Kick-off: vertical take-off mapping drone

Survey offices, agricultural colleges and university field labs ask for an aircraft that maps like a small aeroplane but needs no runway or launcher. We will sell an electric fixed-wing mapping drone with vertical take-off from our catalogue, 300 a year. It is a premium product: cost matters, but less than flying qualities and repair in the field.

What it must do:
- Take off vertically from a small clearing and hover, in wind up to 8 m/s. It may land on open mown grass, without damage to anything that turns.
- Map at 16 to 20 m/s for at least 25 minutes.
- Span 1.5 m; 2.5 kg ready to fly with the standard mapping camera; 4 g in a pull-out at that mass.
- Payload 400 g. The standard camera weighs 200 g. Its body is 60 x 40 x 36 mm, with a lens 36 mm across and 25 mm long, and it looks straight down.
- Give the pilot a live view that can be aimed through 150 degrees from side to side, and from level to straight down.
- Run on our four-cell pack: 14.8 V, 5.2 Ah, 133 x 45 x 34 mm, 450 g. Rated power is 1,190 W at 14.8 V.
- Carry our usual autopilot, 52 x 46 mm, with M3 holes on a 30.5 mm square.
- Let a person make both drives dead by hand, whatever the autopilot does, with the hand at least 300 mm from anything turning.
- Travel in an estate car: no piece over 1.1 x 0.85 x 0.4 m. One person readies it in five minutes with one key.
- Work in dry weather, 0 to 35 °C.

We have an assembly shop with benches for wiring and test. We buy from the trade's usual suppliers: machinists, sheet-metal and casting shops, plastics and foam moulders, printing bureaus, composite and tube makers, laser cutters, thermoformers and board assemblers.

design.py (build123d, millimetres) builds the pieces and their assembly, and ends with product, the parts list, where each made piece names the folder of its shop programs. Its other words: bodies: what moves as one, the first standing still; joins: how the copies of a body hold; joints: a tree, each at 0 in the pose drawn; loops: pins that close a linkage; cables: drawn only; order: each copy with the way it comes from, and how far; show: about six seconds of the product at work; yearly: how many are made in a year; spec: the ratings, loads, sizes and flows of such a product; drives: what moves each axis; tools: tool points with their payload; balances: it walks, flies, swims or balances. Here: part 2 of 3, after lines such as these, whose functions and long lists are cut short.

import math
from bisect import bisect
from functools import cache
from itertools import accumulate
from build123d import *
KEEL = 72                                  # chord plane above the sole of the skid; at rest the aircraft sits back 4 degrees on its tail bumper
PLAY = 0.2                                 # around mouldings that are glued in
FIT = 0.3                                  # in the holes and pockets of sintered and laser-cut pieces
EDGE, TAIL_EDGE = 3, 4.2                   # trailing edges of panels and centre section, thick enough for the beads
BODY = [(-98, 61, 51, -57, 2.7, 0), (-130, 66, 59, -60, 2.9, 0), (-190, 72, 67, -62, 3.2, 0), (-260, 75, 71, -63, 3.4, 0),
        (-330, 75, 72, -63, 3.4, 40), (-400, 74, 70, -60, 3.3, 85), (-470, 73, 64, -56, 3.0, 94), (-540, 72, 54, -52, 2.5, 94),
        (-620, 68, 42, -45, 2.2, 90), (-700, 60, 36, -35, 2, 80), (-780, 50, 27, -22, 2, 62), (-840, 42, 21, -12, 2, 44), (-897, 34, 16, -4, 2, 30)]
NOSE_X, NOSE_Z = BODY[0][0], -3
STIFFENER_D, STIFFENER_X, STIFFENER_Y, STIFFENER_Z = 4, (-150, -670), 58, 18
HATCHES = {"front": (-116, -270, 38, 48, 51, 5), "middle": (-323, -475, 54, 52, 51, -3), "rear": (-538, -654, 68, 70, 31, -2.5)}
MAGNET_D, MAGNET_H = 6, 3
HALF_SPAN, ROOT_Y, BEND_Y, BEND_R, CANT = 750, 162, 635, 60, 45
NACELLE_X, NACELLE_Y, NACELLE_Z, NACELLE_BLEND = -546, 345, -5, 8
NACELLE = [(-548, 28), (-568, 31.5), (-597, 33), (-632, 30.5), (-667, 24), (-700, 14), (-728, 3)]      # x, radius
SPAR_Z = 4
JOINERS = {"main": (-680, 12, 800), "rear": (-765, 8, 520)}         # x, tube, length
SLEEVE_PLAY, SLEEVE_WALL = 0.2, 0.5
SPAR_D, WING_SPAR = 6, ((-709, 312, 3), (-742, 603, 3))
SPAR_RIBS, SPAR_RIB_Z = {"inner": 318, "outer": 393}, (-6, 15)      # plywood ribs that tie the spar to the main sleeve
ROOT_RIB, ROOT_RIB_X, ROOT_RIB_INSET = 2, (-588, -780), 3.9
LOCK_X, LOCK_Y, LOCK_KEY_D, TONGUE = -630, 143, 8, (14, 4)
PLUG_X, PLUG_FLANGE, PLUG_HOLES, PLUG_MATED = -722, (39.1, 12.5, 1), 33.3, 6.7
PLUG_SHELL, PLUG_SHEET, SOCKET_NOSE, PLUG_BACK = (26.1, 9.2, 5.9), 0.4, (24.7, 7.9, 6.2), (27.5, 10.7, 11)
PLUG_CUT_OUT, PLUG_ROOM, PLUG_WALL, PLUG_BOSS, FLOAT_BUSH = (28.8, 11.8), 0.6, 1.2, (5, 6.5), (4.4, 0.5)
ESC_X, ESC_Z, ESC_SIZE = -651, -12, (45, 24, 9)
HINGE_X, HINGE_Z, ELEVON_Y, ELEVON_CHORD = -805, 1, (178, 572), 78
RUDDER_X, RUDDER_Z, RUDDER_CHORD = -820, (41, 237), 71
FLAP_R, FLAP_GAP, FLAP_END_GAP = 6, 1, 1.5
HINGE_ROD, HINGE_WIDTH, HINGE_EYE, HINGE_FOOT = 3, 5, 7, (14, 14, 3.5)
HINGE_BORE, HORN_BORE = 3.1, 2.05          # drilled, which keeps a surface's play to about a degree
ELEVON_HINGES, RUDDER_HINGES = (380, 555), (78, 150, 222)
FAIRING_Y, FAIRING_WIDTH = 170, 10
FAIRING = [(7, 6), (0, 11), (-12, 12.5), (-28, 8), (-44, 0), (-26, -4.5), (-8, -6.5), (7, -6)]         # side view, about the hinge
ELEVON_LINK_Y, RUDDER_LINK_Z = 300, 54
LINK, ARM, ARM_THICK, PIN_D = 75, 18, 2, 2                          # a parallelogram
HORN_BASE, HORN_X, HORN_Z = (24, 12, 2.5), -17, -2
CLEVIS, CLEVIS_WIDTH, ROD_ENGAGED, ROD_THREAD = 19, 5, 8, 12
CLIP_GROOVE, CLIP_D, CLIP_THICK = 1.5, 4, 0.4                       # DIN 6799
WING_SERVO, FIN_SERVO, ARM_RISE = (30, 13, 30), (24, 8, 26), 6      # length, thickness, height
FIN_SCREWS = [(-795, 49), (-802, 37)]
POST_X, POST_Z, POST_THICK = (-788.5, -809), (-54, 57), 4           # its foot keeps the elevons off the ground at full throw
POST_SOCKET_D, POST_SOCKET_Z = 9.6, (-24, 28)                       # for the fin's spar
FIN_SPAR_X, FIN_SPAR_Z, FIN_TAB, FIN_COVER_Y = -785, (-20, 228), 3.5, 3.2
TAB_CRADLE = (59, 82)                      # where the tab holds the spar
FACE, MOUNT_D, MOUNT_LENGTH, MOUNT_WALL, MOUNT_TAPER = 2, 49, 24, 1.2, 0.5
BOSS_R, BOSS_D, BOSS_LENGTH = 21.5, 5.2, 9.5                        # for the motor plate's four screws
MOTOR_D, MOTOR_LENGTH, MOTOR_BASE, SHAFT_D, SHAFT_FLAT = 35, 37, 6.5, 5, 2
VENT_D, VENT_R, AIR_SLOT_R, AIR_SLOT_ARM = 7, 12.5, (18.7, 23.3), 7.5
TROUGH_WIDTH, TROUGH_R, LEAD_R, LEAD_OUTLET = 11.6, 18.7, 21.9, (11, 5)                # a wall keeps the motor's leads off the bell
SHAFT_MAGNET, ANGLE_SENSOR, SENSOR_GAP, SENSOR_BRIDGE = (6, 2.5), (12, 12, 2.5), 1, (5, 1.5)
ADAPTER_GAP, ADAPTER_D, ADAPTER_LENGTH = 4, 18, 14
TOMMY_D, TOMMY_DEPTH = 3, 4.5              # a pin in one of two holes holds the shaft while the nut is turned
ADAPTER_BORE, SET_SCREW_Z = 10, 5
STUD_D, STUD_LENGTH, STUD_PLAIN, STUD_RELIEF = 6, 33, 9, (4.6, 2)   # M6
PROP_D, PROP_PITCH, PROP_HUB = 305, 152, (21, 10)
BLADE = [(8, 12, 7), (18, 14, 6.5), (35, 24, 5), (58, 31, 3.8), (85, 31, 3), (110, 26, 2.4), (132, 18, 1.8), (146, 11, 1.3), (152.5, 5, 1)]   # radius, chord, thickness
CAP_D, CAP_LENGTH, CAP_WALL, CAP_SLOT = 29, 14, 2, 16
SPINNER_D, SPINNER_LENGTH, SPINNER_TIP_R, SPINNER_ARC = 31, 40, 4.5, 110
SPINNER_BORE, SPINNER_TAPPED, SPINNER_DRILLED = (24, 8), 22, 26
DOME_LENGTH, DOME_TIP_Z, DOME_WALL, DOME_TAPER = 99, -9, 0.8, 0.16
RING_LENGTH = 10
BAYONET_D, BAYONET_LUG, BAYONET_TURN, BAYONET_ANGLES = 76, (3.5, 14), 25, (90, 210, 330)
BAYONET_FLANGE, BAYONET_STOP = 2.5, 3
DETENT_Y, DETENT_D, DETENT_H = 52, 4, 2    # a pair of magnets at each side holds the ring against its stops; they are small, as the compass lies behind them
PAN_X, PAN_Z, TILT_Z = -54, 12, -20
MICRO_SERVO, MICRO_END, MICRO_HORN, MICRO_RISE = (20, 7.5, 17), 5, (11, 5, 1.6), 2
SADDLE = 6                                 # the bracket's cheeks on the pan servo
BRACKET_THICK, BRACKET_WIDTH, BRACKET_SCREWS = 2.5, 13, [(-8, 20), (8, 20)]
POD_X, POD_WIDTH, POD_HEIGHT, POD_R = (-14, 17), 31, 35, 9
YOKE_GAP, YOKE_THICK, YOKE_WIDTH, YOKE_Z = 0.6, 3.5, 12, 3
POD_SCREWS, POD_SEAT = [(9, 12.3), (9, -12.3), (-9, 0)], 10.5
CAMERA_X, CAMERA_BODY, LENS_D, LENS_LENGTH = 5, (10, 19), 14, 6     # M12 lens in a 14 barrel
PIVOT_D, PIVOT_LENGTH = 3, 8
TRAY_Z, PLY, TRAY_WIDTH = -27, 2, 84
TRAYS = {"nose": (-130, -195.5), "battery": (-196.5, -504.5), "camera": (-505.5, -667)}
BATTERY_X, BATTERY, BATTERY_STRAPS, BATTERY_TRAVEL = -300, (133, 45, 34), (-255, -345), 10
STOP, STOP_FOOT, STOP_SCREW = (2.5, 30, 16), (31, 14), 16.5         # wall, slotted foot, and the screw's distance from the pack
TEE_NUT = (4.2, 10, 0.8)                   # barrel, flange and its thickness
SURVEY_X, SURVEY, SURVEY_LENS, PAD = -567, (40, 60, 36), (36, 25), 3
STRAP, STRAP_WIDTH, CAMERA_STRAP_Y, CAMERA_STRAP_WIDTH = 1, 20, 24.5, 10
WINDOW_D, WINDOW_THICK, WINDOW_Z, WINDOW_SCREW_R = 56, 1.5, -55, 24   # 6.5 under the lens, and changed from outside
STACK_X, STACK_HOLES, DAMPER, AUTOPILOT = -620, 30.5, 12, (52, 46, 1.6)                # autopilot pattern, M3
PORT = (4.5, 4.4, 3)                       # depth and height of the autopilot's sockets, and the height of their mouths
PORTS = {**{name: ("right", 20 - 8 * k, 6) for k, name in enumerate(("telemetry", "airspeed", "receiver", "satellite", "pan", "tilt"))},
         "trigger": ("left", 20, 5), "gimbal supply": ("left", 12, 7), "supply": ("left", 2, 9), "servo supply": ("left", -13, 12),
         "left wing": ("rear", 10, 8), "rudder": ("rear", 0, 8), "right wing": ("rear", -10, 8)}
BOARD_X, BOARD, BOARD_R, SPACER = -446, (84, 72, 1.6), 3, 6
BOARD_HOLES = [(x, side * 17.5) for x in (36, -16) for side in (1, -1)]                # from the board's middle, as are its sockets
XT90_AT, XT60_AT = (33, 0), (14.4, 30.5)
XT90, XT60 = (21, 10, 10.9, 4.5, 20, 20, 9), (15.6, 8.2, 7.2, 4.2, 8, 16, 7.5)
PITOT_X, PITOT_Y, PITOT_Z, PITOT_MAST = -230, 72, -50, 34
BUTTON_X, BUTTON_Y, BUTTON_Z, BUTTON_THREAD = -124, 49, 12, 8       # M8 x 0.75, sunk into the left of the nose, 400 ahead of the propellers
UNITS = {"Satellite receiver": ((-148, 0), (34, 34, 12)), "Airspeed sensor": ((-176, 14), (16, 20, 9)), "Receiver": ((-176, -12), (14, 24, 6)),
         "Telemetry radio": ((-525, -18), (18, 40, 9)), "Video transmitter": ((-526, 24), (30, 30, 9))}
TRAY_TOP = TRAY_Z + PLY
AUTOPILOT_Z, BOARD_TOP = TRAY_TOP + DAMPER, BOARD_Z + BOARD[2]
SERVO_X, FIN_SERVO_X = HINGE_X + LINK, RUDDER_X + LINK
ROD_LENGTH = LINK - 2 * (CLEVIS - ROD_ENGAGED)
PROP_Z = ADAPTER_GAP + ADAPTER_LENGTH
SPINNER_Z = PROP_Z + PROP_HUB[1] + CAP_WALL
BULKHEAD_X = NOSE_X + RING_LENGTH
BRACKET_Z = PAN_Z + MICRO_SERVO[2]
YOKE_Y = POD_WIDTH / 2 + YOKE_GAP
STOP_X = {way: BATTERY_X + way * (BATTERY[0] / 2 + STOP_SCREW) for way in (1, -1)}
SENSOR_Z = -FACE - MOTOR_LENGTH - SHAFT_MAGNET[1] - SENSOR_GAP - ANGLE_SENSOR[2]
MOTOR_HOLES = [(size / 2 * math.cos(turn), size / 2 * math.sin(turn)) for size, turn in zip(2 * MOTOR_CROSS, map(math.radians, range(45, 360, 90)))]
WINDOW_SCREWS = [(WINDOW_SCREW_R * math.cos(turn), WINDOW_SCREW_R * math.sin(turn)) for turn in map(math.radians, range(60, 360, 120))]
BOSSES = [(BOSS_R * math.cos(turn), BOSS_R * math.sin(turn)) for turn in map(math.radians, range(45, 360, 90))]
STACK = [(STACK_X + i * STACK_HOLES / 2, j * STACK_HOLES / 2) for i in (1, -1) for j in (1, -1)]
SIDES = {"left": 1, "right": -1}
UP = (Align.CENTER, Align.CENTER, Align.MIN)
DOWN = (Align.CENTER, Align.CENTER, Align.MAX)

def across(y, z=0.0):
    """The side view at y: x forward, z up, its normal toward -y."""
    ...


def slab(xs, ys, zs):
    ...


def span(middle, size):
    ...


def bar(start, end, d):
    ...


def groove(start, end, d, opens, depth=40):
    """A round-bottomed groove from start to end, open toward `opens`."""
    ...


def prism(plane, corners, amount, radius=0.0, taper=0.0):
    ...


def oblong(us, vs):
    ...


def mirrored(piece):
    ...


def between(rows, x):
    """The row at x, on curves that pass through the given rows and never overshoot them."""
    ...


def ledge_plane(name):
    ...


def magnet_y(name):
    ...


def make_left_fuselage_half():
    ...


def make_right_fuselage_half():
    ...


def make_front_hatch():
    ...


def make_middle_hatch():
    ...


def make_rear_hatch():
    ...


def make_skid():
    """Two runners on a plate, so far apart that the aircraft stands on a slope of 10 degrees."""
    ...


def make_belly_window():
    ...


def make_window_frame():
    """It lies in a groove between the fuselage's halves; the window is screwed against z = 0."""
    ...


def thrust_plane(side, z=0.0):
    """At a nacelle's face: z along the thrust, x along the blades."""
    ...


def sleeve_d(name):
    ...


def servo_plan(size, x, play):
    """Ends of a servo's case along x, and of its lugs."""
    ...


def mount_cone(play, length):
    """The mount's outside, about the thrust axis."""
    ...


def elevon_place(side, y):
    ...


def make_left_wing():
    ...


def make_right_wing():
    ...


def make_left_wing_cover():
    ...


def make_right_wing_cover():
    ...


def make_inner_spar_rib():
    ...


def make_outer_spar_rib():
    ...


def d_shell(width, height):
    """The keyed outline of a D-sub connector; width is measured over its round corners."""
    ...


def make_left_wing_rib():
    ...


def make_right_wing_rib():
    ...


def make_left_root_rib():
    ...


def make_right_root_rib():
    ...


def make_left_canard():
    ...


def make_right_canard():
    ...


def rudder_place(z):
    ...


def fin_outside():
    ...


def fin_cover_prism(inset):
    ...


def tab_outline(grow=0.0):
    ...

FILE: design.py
def make_fin_cover():
    with BuildPart() as cover:
        add(fin_outside())
        add(fin_cover_prism(PLAY), mode=Mode.INTERSECT)
    return cover.part


def make_fin_tab():
    back = -POST_THICK / 2
    with BuildPart() as tab:
        add(prism(across(back), tab_outline(), FIN_TAB))
        add(slab(span(FIN_SPAR_X, 12), (back - 1, FIN_COVER_Y - 0.2), TAB_CRADLE))
        add(groove((FIN_SPAR_X, 0, FIN_SPAR_Z[0]), (FIN_SPAR_X, 0, FIN_SPAR_Z[1]), SPAR_D + FIT, (0, 1, 0), 10), mode=Mode.SUBTRACT)
        add([bar((x, -10, z), (x, 0, z), 3.4) for x, z in FIN_SCREWS], mode=Mode.SUBTRACT)
    return tab.part


def make_fin_post():
    """It spans the tail from roof to floor, and ends as the tail bumper; its socket takes the fin's side load from the spar."""
    with BuildPart() as post:
        with BuildSketch(across(0)) as side:
            Polygon(*oblong(POST_X[::-1], POST_Z), align=None)
            fillet(side.vertices().group_by(Axis.Y)[0], 9)
            chamfer(side.vertices().group_by(Axis.Y)[-1], 2)
            with Locations(FIN_SCREWS):
                Circle(2, mode=Mode.SUBTRACT)      # M3 inserts
            with Locations((sum(POST_X) / 2, 1)):
                SlotOverall(36, 10, rotation=90, mode=Mode.SUBTRACT)
        extrude(amount=POST_THICK / 2, both=True)
        low, high = POST_SOCKET_Z
        add(bar((FIN_SPAR_X, 0, low), (FIN_SPAR_X, 0, high), POST_SOCKET_D))
        add([bar((FIN_SPAR_X, 0, low), (FIN_SPAR_X, 0, high), SPAR_D + FIT), Pos(FIN_SPAR_X, 0, high - 0.5) * Solid.make_cone(SPAR_D / 2, SPAR_D / 2 + 0.4, 0.5)], mode=Mode.SUBTRACT)
    return post.part


# Elevons, rudder and their fittings: the hinge line is the y axis, and the horn points to -z

def flap_outside(chord, ends):
    tail = EDGE / 2 - chord
    lean = math.asin((FLAP_R - EDGE / 2) / -tail)
    nose, edge = ((x - r * math.sin(lean), r * math.cos(lean)) for x, r in ((0, FLAP_R), (tail, EDGE / 2)))
    with BuildPart() as flap:
        with BuildSketch(across(ends[1])):
            with BuildLine():
                lip = (FLAP_R - 0.6, math.sqrt(FLAP_R ** 2 - (FLAP_R - 0.6) ** 2))
                RadiusArc((nose[0], -nose[1]), (lip[0], -lip[1]), -FLAP_R)
                Line((lip[0], -lip[1]), lip)
                RadiusArc(lip, nose, -FLAP_R)
                Line(nose, edge)
                ThreePointArc(edge, (-chord, 0), (edge[0], -edge[1]))
                Line((edge[0], -edge[1]), (nose[0], -nose[1]))
            make_face()
        extrude(amount=ends[1] - ends[0])
    return flap.part


def horn_recess(y):
    return slab(span(HORN_X, HORN_BASE[0] + 2 * PLAY), span(y, HORN_BASE[1] + 2 * PLAY), (HORN_Z, -12))


def rod_groove(ends, ahead=10):
    return groove((0, ends[0], 0), (0, ends[1], 0), HINGE_ROD + 0.1, (1, 0, 0), ahead)


def hinge_notches(hinges):
    return [slab((-HINGE_EYE / 2 - 1.5, 10), span(y, HINGE_WIDTH + 0.8), (-10, 10)) for y in hinges]


def flap(chord, ends, hinges, horn):
    with BuildPart() as surface:
        add(flap_outside(chord, ends))
        add(rod_groove(ends), mode=Mode.SUBTRACT)
        add(hinge_notches(hinges), mode=Mode.SUBTRACT)
        add(horn_recess(horn), mode=Mode.SUBTRACT)
    return surface.part


ELEVON = (ELEVON_CHORD, ELEVON_Y, ELEVON_HINGES, ELEVON_LINK_Y)
RUDDER = (RUDDER_CHORD, RUDDER_Z, RUDDER_HINGES, RUDDER_LINK_Z)


def make_left_elevon():
    return flap(*ELEVON)


def make_right_elevon():
    return mirrored(make_left_elevon())


def make_rudder():
    return flap(*RUDDER)


def make_hinge():
    length, width, thick = HINGE_FOOT
    face = FLAP_R + FLAP_GAP
    with BuildPart() as hinge:
        with BuildSketch(across(0)):
            with Locations((face + length / 2, 0)):
                Rectangle(length, thick)
        extrude(amount=width / 2, both=True, taper=0.6)
        with BuildSketch(across(0)):
            Circle(HINGE_EYE / 2)
            Rectangle(face + 2, thick - 0.3, align=(Align.MIN, Align.CENTER))
            Circle(HINGE_BORE / 2, mode=Mode.SUBTRACT)
        extrude(amount=HINGE_WIDTH / 2, both=True)
    return hinge.part


def make_root_hinge():
    """The streamlined bearing at the elevon's inner end."""
    length, _, thick = HINGE_FOOT
    face = FLAP_R + FLAP_GAP
    with BuildPart() as fairing:
        with BuildSketch(across(0)):
            with BuildLine():
                Spline(FAIRING[:5])
                Spline(FAIRING[4:])
                Line(FAIRING[-1], FAIRING[0])
            make_face()
        extrude(amount=FAIRING_WIDTH / 2, both=True)
        with BuildSketch():
            with Locations((face - 6, 0)):
                Ellipse(50, FAIRING_WIDTH / 2 - 0.1)
        extrude(amount=20, both=True, mode=Mode.INTERSECT)
        add(slab((face - 1, face + length), span(0, FAIRING_WIDTH - 0.4), span(0, thick)))
        add(bar((0, -10, 0), (0, 10, 0), HINGE_ROD + 0.25), mode=Mode.SUBTRACT)
    return fairing.part


def make_horn():
    length, width, thick = HORN_BASE
    with BuildPart() as horn:
        with BuildSketch(across(0)):
            with Locations((HORN_X, HORN_Z - thick / 2)):
                Rectangle(length, thick)
        extrude(amount=width / 2, both=True, taper=0.6)
        with BuildSketch(across(0)):
            Polygon((HORN_X + length / 2 - 0.5, HORN_Z - 1), (HORN_X - 6, HORN_Z - 1), (HORN_X - 6, HORN_Z - 3), (-2.2, -ARM - 2.2), (2.6, 1.8 - ARM), (HORN_X + length / 2 - 0.5, -FLAP_R - 1), align=None)
            with Locations((0, -ARM)):
                Circle(3.4)
                Circle(HORN_BORE / 2, mode=Mode.SUBTRACT)
        extrude(amount=ARM_THICK / 2, both=True)
    return horn.part


def make_pushrod():
    with BuildPart() as rod:
        Cylinder(PIN_D / 2, ROD_LENGTH, align=UP)       # M2 at both ends
    return rod.part


# Propeller drive: z is the axis

def make_motor_mount():
    """A sleeve with two arms, which carry the angle sensor's bridge; the lower arm is a trough for the motor's leads, shut toward the bell."""
    r, end, arm = MOUNT_D / 2, SENSOR_Z - SENSOR_BRIDGE[1], TROUGH_WIDTH + 2 * MOUNT_WALL
    outside, seat = mount_cone(0, -FACE - end), -FACE - MOUNT_LENGTH
    with BuildPart() as mount:
        add(outside)
        add(mount_cone(-MOUNT_WALL, -FACE - end), mode=Mode.SUBTRACT)
        add([slab((side * arm / 2, side * r), (-r, r), (end, seat)) for side in (1, -1)], mode=Mode.SUBTRACT)
        add(outside & slab(span(0, arm), (-r, -TROUGH_R), (end, -FACE - LEAD_OUTLET[1] - 0.5)))
        with BuildSketch(Plane.XY.offset(end)):
            Rectangle(SENSOR_BRIDGE[0], MOUNT_D - 2 * MOUNT_WALL)
            RectangleRounded(ANGLE_SENSOR[0] + 3, ANGLE_SENSOR[1] + 3, 2)
            Circle(3, mode=Mode.SUBTRACT)          # for the sensor's plug
        extrude(amount=SENSOR_BRIDGE[1] + 0.8)
        add(slab(span(0, ANGLE_SENSOR[0] + FIT), span(0, ANGLE_SENSOR[1] + FIT), (SENSOR_Z, SENSOR_Z + 1)), mode=Mode.SUBTRACT)
        with Locations([(x, y, -FACE) for x, y in BOSSES]):
            Cylinder(BOSS_D / 2, BOSS_LENGTH, align=DOWN)
            Hole(0.85, BOSS_LENGTH)
        with BuildSketch(Plane.XY.offset(-FACE - 3)):      # three lugs enter the plate's slots, and centre it
            with PolarLocations(AIR_SLOT_R[1] - 0.35, 3, 0, 270):
                Rectangle(1.4, 4)
        extrude(amount=3)
        with BuildSketch(Plane.XY.offset(-FACE)):
            with PolarLocations(AIR_SLOT_R[1] - 0.65, 3, 0, 270):
                Rectangle(0.8, 4)
        extrude(amount=FACE - 0.5)
        add(slab(span(0, TROUGH_WIDTH), (-r - 1, -TROUGH_R - MOUNT_WALL), (end, 0)), mode=Mode.SUBTRACT)
    return mount.part


def make_motor_plate():
    """The nacelle's face, which also sheds the stator's heat into the slipstream; z = 0 is its back."""
    with BuildSketch() as slots:
        Circle(AIR_SLOT_R[1])
        Circle(AIR_SLOT_R[0], mode=Mode.SUBTRACT)
        for turn in (45, 135):
            Rectangle(MOUNT_D, AIR_SLOT_ARM, rotation=turn, mode=Mode.SUBTRACT)
        fillet([v for v in slots.vertices() if min(abs(v.X), abs(v.Y)) > 1], 1.5)
    with BuildPart() as plate:
        with BuildSketch():
            Circle(NACELLE[0][1])
            Circle(4.5, mode=Mode.SUBTRACT)
            add(slots.sketch, mode=Mode.SUBTRACT)
            with PolarLocations(VENT_R, 4):
                Circle(VENT_D / 2, mode=Mode.SUBTRACT)
            with Locations(MOTOR_HOLES):
                Circle(1.7, mode=Mode.SUBTRACT)
            with Locations(BOSSES):
                Circle(1.25, mode=Mode.SUBTRACT)
        extrude(amount=FACE)
    return plate.part


def make_prop_adapter():
    relief_d, relief = STUD_RELIEF
    r, stud, seat, end = ADAPTER_D / 2, STUD_D / 2, ADAPTER_LENGTH, ADAPTER_LENGTH + STUD_LENGTH
    neck = seat + STUD_PLAIN
    with BuildPart() as adapter:
        with BuildSketch(Plane.XZ):
            Polygon((SHAFT_D / 2 + 0.4, 0), (r - 0.5, 0), (r, 0.5), (r, seat - 0.5), (r - 0.5, seat), (stud, seat), (stud, neck), (relief_d / 2, neck),
                    (relief_d / 2, neck + relief), (stud, neck + relief), (stud, end - 0.8), (stud - 0.8, end), (0, end), (0, ADAPTER_BORE + 2.4),
                    (SHAFT_D / 2 - 0.1, ADAPTER_BORE + 1), (SHAFT_D / 2 - 0.1, ADAPTER_BORE + 0.3), (SHAFT_D / 2, ADAPTER_BORE + 0.3), (SHAFT_D / 2, 0.4), align=None)
        revolve(axis=Axis.Z)
        add(bar((0, -r, SET_SCREW_Z), (0, r, SET_SCREW_Z), 3), mode=Mode.SUBTRACT)        # two M3 set screws
        for side in (1, -1):
            with Locations(Plane((side * r, 0, SET_SCREW_Z), z_dir=(side, 0, 0))):
                Hole(TOMMY_D / 2, TOMMY_DEPTH)
    return adapter.part


def make_hub_cap():
    """The propeller's washer, with a skirt round its hub; z = 0 is its front face."""
    with BuildPart() as cap:
        Cylinder(CAP_D / 2, CAP_LENGTH, align=DOWN)
        chamfer(cap.edges().filter_by(GeomType.CIRCLE), 0.4)
        with Locations((0, 0, -CAP_WALL)):
            Cylinder(CAP_D / 2 - CAP_WALL, CAP_LENGTH, align=DOWN, mode=Mode.SUBTRACT)
            Box(CAP_D + 2, CAP_SLOT, CAP_LENGTH, align=DOWN, mode=Mode.SUBTRACT)
        Hole(STUD_D / 2 + 0.1)
    return cap.part


def spinner_flank():
    """Where the flank runs into the round tip: radius and height."""
    lean = math.radians(26)
    return SPINNER_TIP_R * math.cos(lean), SPINNER_LENGTH - SPINNER_TIP_R * (1 - math.sin(lean))


def make_spinner():
    bore, deep = SPINNER_BORE
    with BuildPart() as spinner:
        with BuildSketch(Plane.XZ):
            with BuildLine():
                RadiusArc((SPINNER_D / 2, 0), spinner_flank(), -SPINNER_ARC)
                RadiusArc(spinner_flank(), (0, SPINNER_LENGTH), -SPINNER_TIP_R)
                Polyline((0, SPINNER_LENGTH), (0, SPINNER_DRILLED + 1.5), (2.5, SPINNER_DRILLED), (2.5, SPINNER_TAPPED), (STUD_D / 2, SPINNER_TAPPED),
                         (STUD_D / 2, deep), (bore / 2, deep), (bore / 2, 0), (SPINNER_D / 2, 0))
            make_face()
        revolve(axis=Axis.Z)
    return spinner.part


# Dome and camera gimbal

def dome_section(s, wall):
    """The section at the share s of the dome's length, `wall` under its skin."""
    _, half, top, bottom, n, _ = BODY[0]
    size, n = math.sqrt(1 - s * s) * (1 - DOME_TAPER * s * (2 - s) ** 0.5), n + (2 - n) * s
    points = []
    for turn in ((k + 0.5) * math.pi / 16 for k in range(32)):
        c, h = math.cos(turn), math.sin(turn)
        r = size / (abs(c) ** n + abs(h) ** n) ** (1 / n)
        points.append((NOSE_X + s * (DOME_LENGTH - wall), r * c * (half - wall), DOME_TIP_Z * abs(s) ** 1.5 + r * h * ((top if h > 0 else -bottom) - wall)))
    return Wire([Edge.make_spline(points, periodic=True, parameters=list(range(33)))])


@cache
def dome_body(wall):
    shares = [math.sin(k * math.radians(87) / 30) for k in range(-2, 31)]
    return Solid.make_loft([dome_section(s, wall) for s in shares])


def make_dome():
    with BuildPart() as dome:
        add(dome_body(0))
        add(dome_body(DOME_WALL), mode=Mode.SUBTRACT)
        split(bisect_by=Plane.YZ.offset(NOSE_X))
    return dome.part


def nose_plane(x):
    return Plane((x, 0, NOSE_Z), x_dir=(0, 1, 0), z_dir=(1, 0, 0))


def make_dome_ring():
    lug, wide = BAYONET_LUG
    with BuildPart() as ring:
        add(dome_body(DOME_WALL + 0.1))
        add(slab((NOSE_X, BULKHEAD_X), (-80, 80), (-80, 80)), mode=Mode.INTERSECT)
        with BuildSketch(nose_plane(NOSE_X)):
            Circle(BAYONET_D / 2 + 0.3)
            with PolarLocations(BAYONET_D / 2, len(BAYONET_ANGLES), BAYONET_ANGLES[0] - BAYONET_TURN):
                Rectangle(2 * lug + 1.6, wide + 2)
        extrude(amount=RING_LENGTH, mode=Mode.SUBTRACT)
        add(dome_body(DOME_WALL + 1.5) & slab((NOSE_X + 1.3, BULKHEAD_X + 1), (-80, 80), (-80, 80))
            - bar((NOSE_X, 0, NOSE_Z), (NOSE_X + BAYONET_FLANGE, 0, NOSE_Z), BAYONET_D + 2 * lug + 3)
            - [bar((NOSE_X, 1.04 * y, NOSE_Z), (NOSE_X + DETENT_H + 1.5, 1.04 * y, NOSE_Z), DETENT_D + 7) for y in (DETENT_Y, -DETENT_Y)], mode=Mode.SUBTRACT)
        with BuildSketch(nose_plane(NOSE_X + 1)):          # the ribs that meet the lugs at the end of the turn
            with PolarLocations(BAYONET_D / 2, len(BAYONET_ANGLES), BAYONET_ANGLES[0]), Locations((1, wide / 2 + 0.1 + BAYONET_STOP / 2)):
                Rectangle(2 * lug, BAYONET_STOP)
        extrude(amount=2 * BAYONET_FLANGE + FIT - 1)
        add(bar((NOSE_X, 0, NOSE_Z), (BULKHEAD_X, 0, NOSE_Z), BAYONET_D + 0.6), mode=Mode.SUBTRACT)
        add([bar((NOSE_X - 1, y, NOSE_Z), (NOSE_X + DETENT_H, y, NOSE_Z), DETENT_D + FIT) for y in (DETENT_Y, -DETENT_Y)], mode=Mode.SUBTRACT)
    return ring.part


def make_nose_bulkhead():
    lug, wide = BAYONET_LUG
    with BuildPart() as bulkhead:
        with BuildSketch(nose_plane(NOSE_X + BAYONET_FLANGE + FIT)):
            with PolarLocations(BAYONET_D / 2 - 1, len(BAYONET_ANGLES), BAYONET_ANGLES[0]):
                RectangleRounded(2 * lug + 2, wide, 1.5)
        extrude(amount=2.5)
        chamfer(bulkhead.edges().group_by(Axis.X)[0], 0.7)         # leads the ring's flange in
        add(bar((NOSE_X - 5, 0, NOSE_Z), (BULKHEAD_X, 0, NOSE_Z), BAYONET_D))
        chamfer([e for e in bulkhead.edges().filter_by(GeomType.CIRCLE) if e.is_closed], 0.5)
        add(bar((NOSE_X - 6, 0, NOSE_Z), (BULKHEAD_X - 1.5, 0, NOSE_Z), BAYONET_D - 3.6), mode=Mode.SUBTRACT)
        for y, z in BRACKET_SCREWS:
            add(bar((BULKHEAD_X - 9, y, z), (BULKHEAD_X - 1, y, z), 6))
            add(bar((BULKHEAD_X - 10, y, z), (BULKHEAD_X + 1, y, z), 1.7), mode=Mode.SUBTRACT)
        with BuildSketch(nose_plane(BULKHEAD_X)):
            with Locations((0, 2)):
                SlotOverall(30, 16)        # for the gimbal's leads
            with PolarLocations(25, 5, 170, 250):
                Circle(6.5)
        extrude(amount=-2, mode=Mode.SUBTRACT)
    return bulkhead.part


def make_gimbal_bracket():
    top, heel = BRACKET_Z + BRACKET_THICK, BRACKET_SCREWS[0][1] - 5
    with BuildPart() as bracket:
        add(prism(Plane.YZ.offset(BULKHEAD_X), oblong(span(0, 25), (heel, top)), BRACKET_THICK, 3))
        add(prism(Plane.XY.offset(BRACKET_Z), oblong((BULKHEAD_X + 0.5, PAN_X + MICRO_END + 1), span(0, BRACKET_WIDTH)), BRACKET_THICK, 2))
        add(prism(across(1.25), [(BULKHEAD_X + 1, heel + 2), (BULKHEAD_X + 16, BRACKET_Z + 1), (BULKHEAD_X + 1, BRACKET_Z + 1)], 2.5))
        add([bar((BULKHEAD_X - 1, y, z), (BULKHEAD_X + 4, y, z), 2.5) for y, z in BRACKET_SCREWS], mode=Mode.SUBTRACT)
        cheeks = (PAN_X + MICRO_END - MICRO_SERVO[0] + 2, PAN_X + MICRO_END - 2)
        add([slab(cheeks, (side * (MICRO_SERVO[1] + FIT) / 2, side * BRACKET_WIDTH / 2), (BRACKET_Z - SADDLE, BRACKET_Z)) for side in (1, -1)])
    return bracket.part


def make_gimbal_yoke():
    """About the crossing of the pan and tilt axes."""
    _, wide, thick = MICRO_HORN
    bridge, top, outer = YOKE_Z - TILT_Z, PAN_Z - MICRO_RISE - TILT_Z, YOKE_Y + YOKE_THICK
    with BuildPart() as yoke:
        with BuildSketch(Plane.YZ) as fork:
            Polygon(*oblong((-outer, outer), (-YOKE_WIDTH, bridge + 3)), align=None)
            fillet(fork.vertices().group_by(Axis.Y)[-1], 7)
            with Locations((0, bridge - 25)):
                RectangleRounded(2 * YOKE_Y, 50, 3.5, mode=Mode.SUBTRACT)
        extrude(amount=YOKE_WIDTH / 2, both=True)
        with BuildSketch(across(0)):
            with Locations((0, 20)):
                SlotCenterToCenter(40, YOKE_WIDTH - 0.2, rotation=90)
        extrude(amount=30, both=True, mode=Mode.INTERSECT)
        add(bar((0, 0, bridge + 1), (0, 0, top), YOKE_WIDTH - 0.6))
        add(slab((-10, 10), span(0, wide + FIT), (top - thick, top + 1)), mode=Mode.SUBTRACT)                # pan horn
        add(slab(span(0, wide + FIT), (YOKE_Y - 1, YOKE_Y + thick), (-10, MICRO_HORN[0] / 2 + 0.5)), mode=Mode.SUBTRACT)      # tilt horn
        add([bar((0, 0, bridge - 1), (0, 0, top), 2.3), bar((0, 0, bridge - 1), (0, 0, bridge + 2), 4.5)], mode=Mode.SUBTRACT)
        add([bar((0, YOKE_Y, 0), (0, outer + 1, 0), 2.3), bar((0, -YOKE_Y + 1, 0), (0, -outer - 1, 0), PIVOT_D + FIT)], mode=Mode.SUBTRACT)
    return yoke.part


@cache
def camera_pod():
    """Cradle and cover as one, about the crossing of the axes."""
    length, thick, height = MICRO_SERVO
    deep, wide = CAMERA_BODY
    top = YOKE_Y - MICRO_RISE
    with BuildPart() as pod:
        with BuildSketch(across(0)):
            with Locations((sum(POD_X) / 2, 0)):
                RectangleRounded(POD_X[1] - POD_X[0], POD_HEIGHT, POD_R)
        extrude(amount=POD_WIDTH / 2, both=True)
        fillet(pod.faces().filter_by(Axis.Y).edges(), 1.5)
        add(slab(span(0, thick + FIT), span(top - height / 2, height + FIT), span(MICRO_END - length / 2, length + FIT)), mode=Mode.SUBTRACT)
        add(bar((0, top, 0), (0, POD_WIDTH, 0), 5), mode=Mode.SUBTRACT)
        add(slab(span(CAMERA_X + deep / 2, deep + FIT), span(0, wide + FIT), span(0, wide + FIT)), mode=Mode.SUBTRACT)
        add(bar((CAMERA_X, 0, 0), (POD_X[1] + 1, 0, 0), LENS_D + FIT), mode=Mode.SUBTRACT)
        add(prism(across(top - height), oblong((POD_X[0] + 1.5, CAMERA_X), span(0, POD_HEIGHT - 5)), 6.6, 6), mode=Mode.SUBTRACT)        # room for the leads
        add(prism(across(top), oblong((POD_X[0] + 1.5, -thick / 2 - 1.2), span(0, POD_HEIGHT - 9)), 10, 3), mode=Mode.SUBTRACT)
        add(slab((0, CAMERA_X), (-9.6, top - height), span(0, 10)), mode=Mode.SUBTRACT)
        add(bar((POD_X[0] - 1, -6.5, 0), (0, -6.5, 0), 6), mode=Mode.SUBTRACT)
        add(bar((0, -POD_WIDTH, 0), (0, -9, 0), PIVOT_D + FIT), mode=Mode.SUBTRACT)
    return pod.part


def make_camera_cradle():
    with BuildPart() as cradle:
        add(camera_pod())
        split(bisect_by=Plane.XY, keep=Keep.BOTTOM)
        with Locations(POD_SCREWS):
            Hole(0.85, 7)
    return cradle.part


def make_cradle_cover():
    with BuildPart() as cover:
        add(camera_pod())
        split(bisect_by=Plane.XY, keep=Keep.TOP)
        with Locations([(x, y, POD_HEIGHT / 2) for x, y in POD_SCREWS]):
            CounterBoreHole(1.2, 2.25, POD_HEIGHT / 2 - POD_SEAT)
    return cover.part


# Trays, from z = 0 up

def tray(name, windows, slots=(), holes=()):
    """windows and slots: x, y, length, width; holes: x, y, d."""
    front, rear = TRAYS[name]
    with BuildPart() as plate:
        with BuildSketch():
            with Locations(((front + rear) / 2, 0)):
                RectangleRounded(front - rear, TRAY_WIDTH, 4)
            for x, y, length, width in windows:
                with Locations((x, y)):
                    RectangleRounded(length, width, 4, mode=Mode.SUBTRACT)
            for x, y, length, width in slots:
                with Locations((x, y)):
                    Rectangle(length, width, mode=Mode.SUBTRACT)
            for x, y, d in holes:
                with Locations((x, y)):
                    Circle(d / 2, mode=Mode.SUBTRACT)
        extrude(amount=PLY)
    return plate.part


def make_nose_tray():
    return tray("nose", [(-162, y, 42, 10) for y in (31, -31)])


def make_battery_tray():
    slots = [(x, side * (BATTERY[1] / 2 + 1), STRAP_WIDTH + 2, 3) for x in BATTERY_STRAPS for side in (1, -1)]
    windows = [*((BATTERY_X + way * 38, 0, 58, 30) for way in (1, -1)), (BOARD_X + 10, 0, 38, 66), (BOARD_X - 37, 0, 28, 66),
               *((x, side * 27, length, 18) for x, length in ((-220, 36), (-378, 30)) for side in (1, -1))]
    return tray("battery", windows, slots, [*((x, 0, TEE_NUT[0]) for x in STOP_X.values()), *((BOARD_X + x, y, 3.4) for x, y in BOARD_HOLES)])


def make_battery_stop():
    """The pack bears on x = 0; the slot lets the stop follow it, for the balance and for packs of another length."""
    (thick, wide, high), (length, foot) = STOP, STOP_FOOT
    with BuildPart() as stop:
        with BuildSketch(Plane.YZ) as wall:
            Rectangle(wide, high, align=(Align.CENTER, Align.MIN))
            fillet(wall.vertices().group_by(Axis.Y)[-1], 6)
        extrude(amount=thick)
        with BuildSketch():
            Rectangle(length, foot, align=(Align.MIN, Align.CENTER))
            with Locations((STOP_SCREW, 0)):
                SlotCenterToCenter(2 * BATTERY_TRAVEL, 3.4, mode=Mode.SUBTRACT)
        extrude(amount=thick)
        add([prism(across(y), [(1, 1), (high, 1), (1, high - 2)], 1.5) for y in (foot / 2, 1.5 - foot / 2)])
    return stop.part


def make_camera_tray():
    slots = [(SURVEY_X + i * (SURVEY[0] / 2 + 1), j * CAMERA_STRAP_Y, 3, CAMERA_STRAP_WIDTH + 2) for i in (1, -1) for j in (1, -1)]
    windows = [(STACK_X - 3, 0, 24, 18), (STACK_X - 30, 0, 16, 36), *((STACK_X - 9, y, 50, 12) for y in (29, -29))]
    return tray("camera", windows, slots, [(SURVEY_X, 0, SURVEY_LENS[0] + 2), *((x, y, 3.4) for x, y in STACK)])


def make_camera_pad():
    with BuildPart() as pad:
        with BuildSketch():
            RectangleRounded(SURVEY[0] + 4, SURVEY[1], 3)
            Circle(SURVEY_LENS[0] / 2 + 0.5, mode=Mode.SUBTRACT)
            with GridLocations(SURVEY[0] + 4, 2 * CAMERA_STRAP_Y + 4, 2, 2):
                Rectangle(4, CAMERA_STRAP_WIDTH + 6, mode=Mode.SUBTRACT)
        extrude(amount=PAD)
    return pad.part


def make_power_board():
    with BuildPart() as board:
        with BuildSketch():
            RectangleRounded(BOARD[0], BOARD[1], BOARD_R)
            with Locations(BOARD_HOLES):
                Circle(1.6, mode=Mode.SUBTRACT)
            with Locations(XT90_AT), GridLocations(0, XT90[2], 1, 2):
                Circle((XT90[3] + FIT) / 2, mode=Mode.SUBTRACT)
            with Locations([(XT60_AT[0], side * XT60_AT[1]) for side in (1, -1)]), GridLocations(XT60[2], 0, 2, 1):
                Circle((XT60[3] + FIT) / 2, mode=Mode.SUBTRACT)
        extrude(amount=BOARD[2])
    return board.part


# Bought parts

def tube(outer, inner, length):
    with BuildPart() as stock:
        Cylinder(outer / 2, length, align=UP)
        if inner:
            Cylinder(inner / 2, length, align=UP, mode=Mode.SUBTRACT)
    return stock.part


def joiner(name):
    _, d, length = JOINERS[name]
    with BuildPart() as spar:
        add(tube(d, d - 2, length))
        chamfer(spar.edges().filter_by(GeomType.CIRCLE).group_by(SortBy.RADIUS)[-1], 0.5)
    return spar.part


def sleeve(name):
    return tube(sleeve_d(name), sleeve_d(name) - 2 * SLEEVE_WALL, JOINERS[name][2] / 2 + 0.2 - ROOT_Y + ROOT_RIB)


def screw(d, length, head, height):
    with BuildPart() as part:
        Cylinder(head / 2, height, align=UP)
        fillet(part.edges().sort_by(Axis.Z)[-1], height * (0.1 if height >= d else 0.6))
        with BuildSketch(Plane.XY.offset(height)):
            RegularPolygon(0.4 * d, 6)
        extrude(amount=-0.55 * height, mode=Mode.SUBTRACT)
        Cylinder(d / 2, length, align=DOWN)
    return part.part


def nut(d, flats, height):
    with BuildPart() as part:
        with BuildSketch():
            RegularPolygon(flats / 2, 6, major_radius=False)
            Circle(d / 2, mode=Mode.SUBTRACT)
        extrude(amount=height)
    return part.part


def locking_nut():
    with BuildPart() as part:
        add([nut(STUD_D, 10, 5.2), Pos(0, 0, 5.2) * tube(9, STUD_D, 1.8)])
    return part.part


def set_screw():
    with BuildPart() as part:
        Cylinder(1.5, 6, align=DOWN)
        chamfer(part.edges().sort_by(Axis.Z)[0], 0.35)
    return part.part


def insert():
    with BuildPart() as part:
        Cylinder(2, 4, align=DOWN)
        Cylinder(1.5, 4, align=DOWN, mode=Mode.SUBTRACT)
    return part.part


def pillar(d, height):
    """Male-female, M3."""
    with BuildPart() as part:
        Cylinder(d / 2, height, align=UP)
        Cylinder(1.5, 5.5, align=DOWN)
        with Locations((0, 0, height)):
            Hole(1.5, 5)
    return part.part


def tee_nut():
    """Its flange bears on z = 0; the claws are left out."""
    barrel, flange, thick = TEE_NUT
    with BuildPart() as part:
        Cylinder(barrel / 2, PLY - 0.2, align=UP)
        Cylinder(flange / 2, thick, align=DOWN)
        Hole(1.5)
    return part.part


def motor_stator():
    """Its base bears on z = 0, and the leads leave it toward -y."""
    with BuildPart() as stator:
        Cylinder(MOTOR_D / 2, MOTOR_BASE, align=DOWN)
        add(slab(span(0, LEAD_OUTLET[0]), (-LEAD_R - 1.8, 1 - MOTOR_D / 2), (-LEAD_OUTLET[1], -1)))
        Cylinder(6, 10, align=DOWN)
        with BuildSketch(Plane.XY.offset(-10)):
            Circle(14)                             # the 28 x 20 winding, with air ways between its twelve poles
            with PolarLocations(11.5, 12):
                Rectangle(6, 1.5, mode=Mode.SUBTRACT)
        extrude(amount=-20)
        Hole(SHAFT_D / 2 + 0.05)
        with Locations(MOTOR_HOLES):
            Hole(1.5, 6)
        with PolarLocations(VENT_R, 4):
            Hole(VENT_D / 2, MOTOR_BASE)
    return stator.part

def motor_rotor():
    seat = FACE + ADAPTER_GAP
    with BuildPart() as rotor:
        with Locations((0, 0, -MOTOR_LENGTH)):
            Cylinder(MOTOR_D / 2, MOTOR_LENGTH - 7.5, align=UP)
        with Locations((0, 0, 4 - MOTOR_LENGTH)):
            Cylinder(14.5, MOTOR_LENGTH, align=UP, mode=Mode.SUBTRACT)
        with PolarLocations(9.5, 6):
            Cylinder(3, 2 * MOTOR_LENGTH, align=DOWN, mode=Mode.SUBTRACT)
        add(bar((0, 0, -MOTOR_LENGTH), (0, 0, seat + ADAPTER_BORE), SHAFT_D))
        add([slab((-3, 3), (side * SHAFT_FLAT, side * 4), span(seat + SET_SCREW_Z, 4)) for side in (1, -1)], mode=Mode.SUBTRACT)
    return rotor.part


@cache
def right_propeller():
    """It turns right-handed about z."""
    hub, thick = PROP_HUB
    sections = []
    for k in range(21):
        r, chord, depth = between(BLADE, BLADE[0][0] + (PROP_D / 2 - BLADE[0][0]) * k / 20)
        angle = min(math.atan(PROP_PITCH / (2 * math.pi * r)), math.radians(22 + r / 3))
        way = Vector(0, math.cos(angle), math.sin(angle))
        sweep = 3 * math.sin(math.pi * r / (PROP_D / 2)) - 3 * (r / (PROP_D / 2)) ** 3
        sections.append(Wire([Edge.make_ellipse(chord / 2, depth / 2, Plane(Vector(r, 0, thick / 2) + way * sweep, x_dir=way, z_dir=(1, 0, 0)))]))
    with BuildPart() as propeller:
        Cylinder(hub / 2, thick, align=UP)
        with PolarLocations(0, 2):
            add(Solid.make_loft(sections))
        Cylinder(STUD_D / 2 + 0.05, thick, align=UP, mode=Mode.SUBTRACT)
    return propeller.part


def servo_case(size):
    """The output is the z axis, and the case lies under z = 0."""
    case, lugs = servo_plan(size, 0, 0)
    with BuildPart() as servo:
        add(slab(case, span(0, size[1]), (-size[2], 0)))
        fillet(servo.edges().filter_by(Axis.Z), 1)
        add(slab(lugs, span(0, size[1]), (-7, -5)))
        Hole(2.55, 4)
    return servo.part


def servo_arm():
    with BuildPart() as output:
        add([bar((0, 0, -4), (0, 0, 1), 5), bar((0, 0, 1), (0, 0, ARM_RISE + ARM_THICK / 2), 7.5)])
        with BuildSketch(Plane.XY.offset(ARM_RISE)):
            Polygon((0, -3.5), (ARM, -2.6), (ARM, 2.6), (0, 3.5), align=None)
            with Locations((ARM, 0)):
                Circle(2.7)
                Circle(PIN_D / 2 + 0.03, mode=Mode.SUBTRACT)
        extrude(amount=ARM_THICK / 2, both=True)
    return output.part


def micro_servo_case():
    length, thick, height = MICRO_SERVO
    with BuildPart() as servo:
        add(slab((MICRO_END - length, MICRO_END), span(0, thick), (-height, 0)))
        fillet(servo.edges().filter_by(Axis.Z), 1.5)
        Hole(2.05, 3)
    return servo.part


def micro_servo_horn():
    length, wide, thick = MICRO_HORN
    with BuildPart() as output:
        add(bar((0, 0, -3), (0, 0, MICRO_RISE), 4))
        with BuildSketch(Plane.XY.offset(MICRO_RISE)):
            SlotOverall(length, wide)
        extrude(amount=thick)
        add(bar((0, 0, -0.5), (0, 0, 5), 2), mode=Mode.SUBTRACT)
    return output.part


def clevis():
    """The pin is the y axis, and the rod screws in from +x."""
    with BuildPart() as fork:
        with BuildSketch(across(0)):
            Circle(CLEVIS_WIDTH / 2)
            Rectangle(10.5, CLEVIS_WIDTH, align=(Align.MIN, Align.CENTER))
            Circle(PIN_D / 2 + 0.01, mode=Mode.SUBTRACT)
        extrude(amount=CLEVIS_WIDTH / 2, both=True)
        add(bar((10, 0, 0), (CLEVIS, 0, 0), 4.4))
        add([slab((-3, 8.5), span(0, ARM_THICK + 0.3), (-3, 3)), bar((9.5, 0, 0), (CLEVIS, 0, 0), PIN_D)], mode=Mode.SUBTRACT)
    return fork.part


def clevis_pin():
    """Along the clevis's y axis, with its head at +y."""
    head, neck = CLEVIS_WIDTH / 2, -CLEVIS_WIDTH / 2 - 0.05
    end = neck - CLIP_THICK - 0.05
    with BuildPart() as pin:
        add([bar((0, a, 0), (0, b, 0), d) for a, b, d in ((head + 0.8, head, 3.6), (head, neck, PIN_D), (neck, end, CLIP_GROOVE), (end, end - 0.8, PIN_D))])
    return pin.part


def e_clip():
    """Its mouth opens toward +x."""
    with BuildPart() as clip:
        with BuildSketch():
            Circle(CLIP_D / 2)
            Circle(CLIP_GROOVE / 2, mode=Mode.SUBTRACT)
            Rectangle(CLIP_D, 0.85 * CLIP_GROOVE, align=(Align.MIN, Align.CENTER), mode=Mode.SUBTRACT)
        extrude(amount=CLIP_THICK)
    return clip.part


def connector(way):
    """The wing's plug (way 1) or the fuselage's socket (-1), which floats 0.4 each way in two bushes: z = 0 is where the ribs meet, and z points into the wing."""
    face = Plane.XY.offset(way * PLUG_MATED / 2)
    width, height, depth = PLUG_SHELL if way > 0 else SOCKET_NOSE
    with BuildPart() as half:
        with BuildSketch(face):
            add(d_shell(width, height))
            if way > 0:
                add(d_shell(width - 2 * PLUG_SHEET, height - 2 * PLUG_SHEET), mode=Mode.SUBTRACT)
        extrude(amount=-way * depth)
        if way < 0:
            chamfer(half.edges().group_by(Axis.Z)[-1], 0.5)
            with BuildSketch(face):
                with GridLocations(PLUG_HOLES, 0, 2, 1):
                    Circle(FLOAT_BUSH[0] / 2)
            extrude(amount=FLOAT_BUSH[1])
        with BuildSketch(face):
            RectangleRounded(*PLUG_FLANGE[:2], 1.5)
        extrude(amount=way * PLUG_FLANGE[2])
        with BuildSketch(face):
            add(d_shell(*PLUG_BACK[:2]))
        extrude(amount=way * (PLUG_FLANGE[2] + PLUG_BACK[2]))
        with GridLocations(PLUG_HOLES, 0, 2, 1):
            Hole(3.05 / 2 if way > 0 else 1.2)
    return half.part


def power_connector(size, soldered, shrouded):
    """Half of an XT pair, with its pins along x and one end bevelled as the key; z = 0 is the board's top. The live half hides its contacts in a nose, which enters the other's shroud."""
    width, thick, pitch, pin, low, high, overlap = size
    inward = -overlap if shrouded == soldered else overlap

    def keyed(inset):
        with BuildSketch() as outline:
            Rectangle(width - 2 * inset, thick - 2 * inset)
            chamfer(outline.vertices().group_by(Axis.X)[0], thick / 4 - 0.6 * inset)
        return outline.sketch

    with BuildPart() as half:
        with BuildSketch(Plane.XY.offset(low)):
            add(keyed(0))
        extrude(amount=-low if soldered else high)
        with BuildSketch(Plane.XY.offset(low)):
            add(keyed(0.9 if shrouded else 1))
        extrude(amount=inward, mode=Mode.SUBTRACT if shrouded else Mode.ADD)
        if soldered:
            with GridLocations(pitch, 0, 2, 1):
                Cylinder(pin / 2, BOARD[2] + 1.4, align=DOWN)
    return half.part


def unit(size, corner=2.0, mast=None):
    """A cased unit that stands on z = 0; mast: x, y, diameter and height of its antenna."""
    with BuildPart() as case:
        with BuildSketch():
            RectangleRounded(size[0], size[1], corner)
        extrude(amount=size[2])
        if mast:
            with Locations(mast[:2]):
                Cylinder(mast[2] / 2, mast[3], align=UP)
    return case.part


def finned(size, z, mast=None):
    """A unit with cooling ribs in its face at z."""
    with BuildPart() as case:
        add(unit(size))
        with Locations((0, 0, z)):
            with GridLocations(0, 3, 1, size[1] // 3 - 1):
                Box(size[0] - 8, 1.5, 4, mode=Mode.SUBTRACT)
        if mast:
            with Locations(mast[:2]):
                Cylinder(mast[2] / 2, mast[3], align=UP)
    return case.part


def satellite_receiver():
    length, width, height = UNITS["Satellite receiver"][1]
    with BuildPart() as receiver:
        add([unit((length, width, height - 4), 6), unit((25, 25, height))])        # the ceramic patch lies on top
    return receiver.part


def battery():
    with BuildPart() as pack:
        Box(*BATTERY, align=UP)
        fillet(pack.edges().filter_by(Axis.X), 2)
    return pack.part


def strap(wide, high, width):
    """A loop round a load that stands on a tray; z = 0 is the tray's underside."""
    with BuildPart() as loop:
        with BuildSketch(Plane.YZ):
            with Locations((0, high / 2)):
                RectangleRounded(wide + 2 * STRAP, high + 2 * STRAP, STRAP + 0.01)
                Rectangle(wide, high, mode=Mode.SUBTRACT)
        extrude(amount=width / 2, both=True)
    return loop.part


def survey_camera():
    lens, length = SURVEY_LENS
    with BuildPart() as camera:
        Box(*SURVEY, align=UP)
        fillet(camera.edges().filter_by(Axis.Y), 2)
        Cylinder(lens / 2, length, align=DOWN)
        add(bar((0, 0, -length), (0, 0, 2 - length), lens - 8), mode=Mode.SUBTRACT)
    return camera.part


def nose_camera():
    deep, wide = CAMERA_BODY
    tip = CAMERA_X + deep + LENS_LENGTH
    with BuildPart() as camera:
        add([slab((CAMERA_X, CAMERA_X + deep), span(0, wide), span(0, wide)), bar((CAMERA_X + deep, 0, 0), (tip, 0, 0), LENS_D)])
        add(bar((tip - 0.6, 0, 0), (tip, 0, 0), LENS_D - 4), mode=Mode.SUBTRACT)
    return camera.part


def port_plane(name):
    """At the mouth of one of the autopilot's sockets, about its middle: z points out."""
    side, along, _ = PORTS[name]
    length, width, thick = AUTOPILOT
    x, y, way = {"right": (along, -width / 2, (0, -1, 0)), "left": (along, width / 2, (0, 1, 0)), "rear": (-length / 2, along, (-1, 0, 0))}[side]
    return Plane((x, y, thick + PORT[1] / 2), x_dir=Vector(0, 0, 1).cross(Vector(way)), z_dir=way)


def autopilot():
    thick, (depth, height, mouth) = AUTOPILOT[2], PORT
    with BuildPart() as controller:
        add(unit(AUTOPILOT, 1))
        with Locations((0, 0, thick)):
            Box(36, 22, 7, align=UP)
        with BuildSketch(Plane.XY.offset(thick + 7)):
            with Locations((0, 6)):
                SlotOverall(9, 3.2)                # USB-C
            with Locations((0, -5)):
                Rectangle(12, 1.5)                 # memory card
        extrude(amount=-6, mode=Mode.SUBTRACT)
        for name, (_, _, width) in PORTS.items():
            with BuildSketch(port_plane(name)):
                Rectangle(width + 1.4, height)
            extrude(amount=-depth)
            with BuildSketch(port_plane(name)) as keyed:
                Rectangle(width, mouth)
                chamfer(keyed.vertices().group_by(Axis.Y)[-1], 0.8)
            extrude(amount=1 - depth, mode=Mode.SUBTRACT)
        with GridLocations(STACK_HOLES, STACK_HOLES, 2, 2):
            Hole(1.6)
    return controller.part


def angle_sensor():
    with BuildPart() as sensor:
        add([unit((*ANGLE_SENSOR[:2], 1), 1), unit((5, 4, ANGLE_SENSOR[2]), 0.2)])
    return sensor.part


def push_button():
    """Its shoulder bears on z = 0."""
    with BuildPart() as button:
        add([bar((0, 0, -14), (0, 0, 0), 11), bar((0, 0, 0), (0, 0, 8), BUTTON_THREAD), bar((0, 0, 8), (0, 0, 12), 5)])
    return button.part


def pitot():
    with BuildPart() as probe:
        add([bar((0, -PITOT_MAST, 0), (0, 3.5, 0), 6), bar((0, 0, 0), (60, 0, 0), 4)])
        add([bar((0, -PITOT_MAST, 0), (0, 0.5, 0), 1.5), bar((0, 0, 0), (60, 0, 0), 1)], mode=Mode.SUBTRACT)
    return probe.part


# Places

AIR = Pos(0, 0, KEEL)
LINKS = [*(elevon_place(side, ELEVON_LINK_Y) for side in (1, -1)), rudder_place(RUDDER_LINK_Z)]
GIMBAL = Pos(PAN_X, 0, TILT_Z)
PAN_SERVO = Location(Plane((PAN_X, 0, PAN_Z), x_dir=(1, 0, 0), z_dir=(0, 0, -1)))
BUTTON = Location(Plane((BUTTON_X, BUTTON_Y, BUTTON_Z), z_dir=(0, 1, 0)))
STOPS = [Pos(x, 0, TRAY_TOP) * Rot(0, 0, 90 - 90 * way) for way, x in STOP_X.items()]
TILT_SERVO = Location(Plane((PAN_X, YOKE_Y - MICRO_RISE, TILT_Z), x_dir=(0, 0, 1), z_dir=(0, 1, 0)))


def axis_at(origin, way):
    return Location(Plane(origin, z_dir=way))


def thrust(side, z):
    return Location(thrust_plane(side, z))


def wing_servo_place(side, x_dir):
    return Location(Plane((SERVO_X, side * (ELEVON_LINK_Y - ARM_RISE), HINGE_Z), x_dir=x_dir, z_dir=(0, side, 0)))


def fin_servo_place(x_dir):
    return Location(Plane((FIN_SERVO_X, 0, RUDDER_LINK_Z + ARM_RISE), x_dir=x_dir, z_dir=(0, 0, -1)))


def plug_place(side):
    return Location(Plane((PLUG_X, side * (ROOT_Y - ROOT_RIB), SPAR_Z), x_dir=(-side, 0, 0), z_dir=(0, side, 0)))


def on_board(place, height=0.0):
    return BOARD_X + place[0], place[1], BOARD_TOP + height


def magnet_places(z):
    return [Location(ledge_plane(name)) * Pos(0, side * magnet_y(name), z) for name in HATCHES for side in (1, -1)]


def on_tray(name):
    return Pos(*UNITS[name][0], TRAY_TOP)


if __name__ == "__main__":
    both = SIDES.values()
    spar_from, spar_to = map(Vector, WING_SPAR)
    magnet, hinge, clevis_fork = tube(MAGNET_D, 0, MAGNET_H), make_hinge(), clevis()
    button_screw, short_screw = screw(3, 8, 5.7, 1.65), screw(3, 6, 5.7, 1.65)
    short_tapping, long_tapping, pod_screw = (screw(2.2, length, 4.2, 1.8) for length in (6.5, 9.5, 16))
    spacers = [(BOARD_X + x, y) for x, y in BOARD_HOLES]
    feeds = [Pos(on_board((XT60_AT[0], s * XT60_AT[1]))) for s in both]
    assembly = Compound(children=[
        AIR * make_left_fuselage_half(),  # Left fuselage half-1
        AIR * make_right_fuselage_half(),  # Right fuselage half-1
        AIR * Location(ledge_plane("front")) * make_front_hatch(),  # Front hatch-1
        AIR * Location(ledge_plane("middle")) * make_middle_hatch(),  # Middle hatch-1
        AIR * Location(ledge_plane("rear")) * make_rear_hatch(),  # Rear hatch-1
        *[AIR * place * magnet for place in magnet_places(-MAGNET_H) + magnet_places(0)],  # Magnet
        *[AIR * axis_at((x, s * DETENT_Y, NOSE_Z), (1, 0, 0)) * tube(DETENT_D, 0, DETENT_H) for x in (NOSE_X - DETENT_H, NOSE_X) for s in both],  # Dome magnet
        *[AIR * axis_at((STIFFENER_X[1], s * STIFFENER_Y, STIFFENER_Z), (1, 0, 0)) * tube(STIFFENER_D, 2.5, STIFFENER_X[0] - STIFFENER_X[1]) for s in both],  # Stiffener
        AIR * make_skid(),  # Skid-1
        AIR * Pos(SURVEY_X, 0, WINDOW_Z) * make_belly_window(),  # Belly window-1
        AIR * Pos(SURVEY_X, 0, WINDOW_Z + WINDOW_THICK) * make_window_frame(),  # Window frame-1
        *[AIR * axis_at((SURVEY_X + x, y, WINDOW_Z), (0, 0, -1)) * short_tapping for x, y in WINDOW_SCREWS],  # Window screw
        AIR * Pos(0, 0, TRAY_Z) * make_nose_tray(),  # Nose tray-1
        AIR * Pos(0, 0, TRAY_Z) * make_battery_tray(),  # Battery tray-1
        AIR * Pos(0, 0, TRAY_Z) * make_camera_tray(),  # Camera tray-1
        *[AIR * place * Pos(-STOP_SCREW, 0, 0) * make_battery_stop() for place in STOPS],  # Battery stop
        *[AIR * place * Pos(0, 0, -PLY) * tee_nut() for place in STOPS],  # Tee nut
        *[AIR * place * Pos(0, 0, STOP[0]) * tube(7, 3.2, 0.5) for place in STOPS],  # Clamp washer
        *[AIR * place * Pos(0, 0, STOP[0] + 0.5) * button_screw for place in STOPS],  # Clamp screw
        AIR * make_left_root_rib(),  # Left root rib-1
        AIR * make_right_root_rib(),  # Right root rib-1
        *[AIR * Pos(LOCK_X, s * LOCK_Y, SPAR_Z + 8) * insert() for s in both],  # Insert
        *[AIR * axis_at((x, POST_THICK / 2, z), (0, 1, 0)) * insert() for x, z in FIN_SCREWS],  # Insert
        *[AIR * axis_at((LOCK_X, s * LOCK_Y, SPAR_Z - TONGUE[1] / 2), (0, 0, -1)) * screw(3, 10, 5.5, 3) for s in both],  # Wing lock screw
        *[AIR * plug_place(s) * connector(-1) for s in both],  # Wing socket
        *[AIR * plug_place(s) * connector(1) for s in both],  # Wing plug
        *[AIR * plug_place(s) * axis_at((i * PLUG_HOLES / 2, 0, z), (0, 0, -z)) * short_tapping
          for z in (FLOAT_BUSH[1] - PLUG_MATED / 2, PLUG_MATED / 2) for s in both for i in (1, -1)],  # Connector screw
        AIR * axis_at((JOINERS["main"][0], -JOINERS["main"][2] / 2, SPAR_Z), (0, 1, 0)) * joiner("main"),  # Main joiner-1
        AIR * axis_at((JOINERS["rear"][0], -JOINERS["rear"][2] / 2, SPAR_Z), (0, 1, 0)) * joiner("rear"),  # Rear joiner-1
        AIR * make_left_wing(),  # Left wing-1
        AIR * make_right_wing(),  # Right wing-1
        AIR * make_left_wing_cover(),  # Left wing cover-1
        AIR * make_right_wing_cover(),  # Right wing cover-1
        AIR * make_left_wing_rib(),  # Left wing rib-1
        AIR * make_right_wing_rib(),  # Right wing rib-1
        *[AIR * axis_at((JOINERS["main"][0], s * (ROOT_Y - ROOT_RIB), SPAR_Z), (0, s, 0)) * sleeve("main") for s in both],  # Main sleeve
        *[AIR * axis_at((JOINERS["rear"][0], s * (ROOT_Y - ROOT_RIB), SPAR_Z), (0, s, 0)) * sleeve("rear") for s in both],  # Rear sleeve
        *[AIR * axis_at((spar_from.X, s * spar_from.Y, spar_from.Z), (spar_to.X - spar_from.X, s * (spar_to.Y - spar_from.Y), 0))
          * tube(SPAR_D, 4, (spar_to - spar_from).length) for s in both],  # Wing spar
        *[AIR * Location(across(s * (SPAR_RIBS["inner"] + PLY / 2) + PLY / 2)) * make_inner_spar_rib() for s in both],  # Inner spar rib
        *[AIR * Location(across(s * (SPAR_RIBS["outer"] + PLY / 2) + PLY / 2)) * make_outer_spar_rib() for s in both],  # Outer spar rib
        *[AIR * thrust(s, 0) * make_motor_mount() for s in both],  # Motor mount
        *[AIR * thrust(s, -FACE) * make_motor_plate() for s in both],  # Motor plate
        *[AIR * thrust(s, 0) * Pos(x, y) * long_tapping for s in both for x, y in BOSSES],  # Plate screw
        *[AIR * thrust(s, -FACE) * motor_stator() for s in both],  # Motor stator
        *[AIR * thrust(s, -FACE) * motor_rotor() for s in both],  # Motor rotor
        *[AIR * thrust(s, 0) * Pos(x, y) * short_screw for s in both for x, y in MOTOR_HOLES],  # Motor screw
        *[AIR * thrust(s, -FACE - MOTOR_LENGTH - SHAFT_MAGNET[1]) * tube(SHAFT_MAGNET[0], 0, SHAFT_MAGNET[1]) for s in both],  # Shaft magnet
        *[AIR * thrust(s, SENSOR_Z) * angle_sensor() for s in both],  # Angle sensor
        *[AIR * thrust(s, ADAPTER_GAP) * make_prop_adapter() for s in both],  # Prop adapter
        *[AIR * thrust(s, ADAPTER_GAP + SET_SCREW_Z) * axis_at((0, way * (SHAFT_FLAT + 6), 0), (0, way, 0)) * set_screw() for s in both for way in (1, -1)],  # Set screw
        AIR * thrust(1, PROP_Z) * mirrored(right_propeller()),  # Left propeller-1
        AIR * thrust(-1, PROP_Z) * right_propeller(),  # Right propeller-1
        *[AIR * thrust(s, SPINNER_Z) * make_hub_cap() for s in both],  # Hub cap
        *[AIR * thrust(s, SPINNER_Z) * locking_nut() for s in both],  # Prop nut
        *[AIR * thrust(s, SPINNER_Z) * make_spinner() for s in both],  # Spinner
        *[AIR * Pos(ESC_X, s * NACELLE_Y, ESC_Z - ESC_SIZE[2]) * finned(ESC_SIZE, 0) for s in both],  # Speed controller
        AIR * elevon_place(1, 0) * make_left_elevon(),  # Left elevon-1
        AIR * elevon_place(-1, 0) * make_right_elevon(),  # Right elevon-1
        AIR * rudder_place(0) * make_rudder(),  # Rudder-1
        *[AIR * axis_at((HINGE_X, s * (FAIRING_Y - 4), HINGE_Z), (0, s, 0)) * tube(HINGE_ROD, 0, ELEVON_Y[1] - FAIRING_Y + 4) for s in both],  # Elevon rod
        AIR * Pos(RUDDER_X, 0, RUDDER_Z[0]) * tube(HINGE_ROD, 0, RUDDER_Z[1] - RUDDER_Z[0]),  # Rudder rod-1
        *[AIR * elevon_place(s, y) * hinge for s in both for y in ELEVON_HINGES],  # Hinge
        *[AIR * rudder_place(z) * hinge for z in RUDDER_HINGES],  # Hinge
        *[AIR * elevon_place(s, FAIRING_Y) * make_root_hinge() for s in both],  # Root hinge
        *[AIR * link * make_horn() for link in LINKS],  # Horn
        *[AIR * link * axis_at((CLEVIS - ROD_ENGAGED, 0, -ARM), (1, 0, 0)) * make_pushrod() for link in LINKS],  # Pushrod
        *[AIR * link * Pos(x, 0, -ARM) * Rot(0, turn, 0) * clevis_fork for link in LINKS for x, turn in ((0, 0), (LINK, 180))],  # Clevis
        *[AIR * link * axis_at((x, 0, -ARM), (way, 0, 0)) * nut(PIN_D, 4, 1.6) for link in LINKS for x, way in ((CLEVIS, 1), (LINK - CLEVIS, -1))],  # Lock nut
        *[AIR * link * Pos(x, 0, -ARM) * clevis_pin() for link in LINKS for x in (0, LINK)],  # Clevis pin
        *[AIR * link * Pos(x, 0, -ARM) * Location(across(-CLEVIS_WIDTH / 2 - 0.1)) * e_clip() for link in LINKS for x in (0, LINK)],  # Pin clip
        *[AIR * wing_servo_place(s, (1, 0, 0)) * servo_case(WING_SERVO) for s in both],  # Elevon servo
        *[AIR * wing_servo_place(s, (0, 0, -1)) * servo_arm() for s in both],  # Elevon servo arm
        AIR * fin_servo_place((1, 0, 0)) * servo_case(FIN_SERVO),  # Rudder servo-1
        AIR * fin_servo_place((0, 1, 0)) * servo_arm(),  # Rudder servo arm-1
        AIR * make_left_canard(),  # Left canard-1
        AIR * make_right_canard(),  # Right canard-1
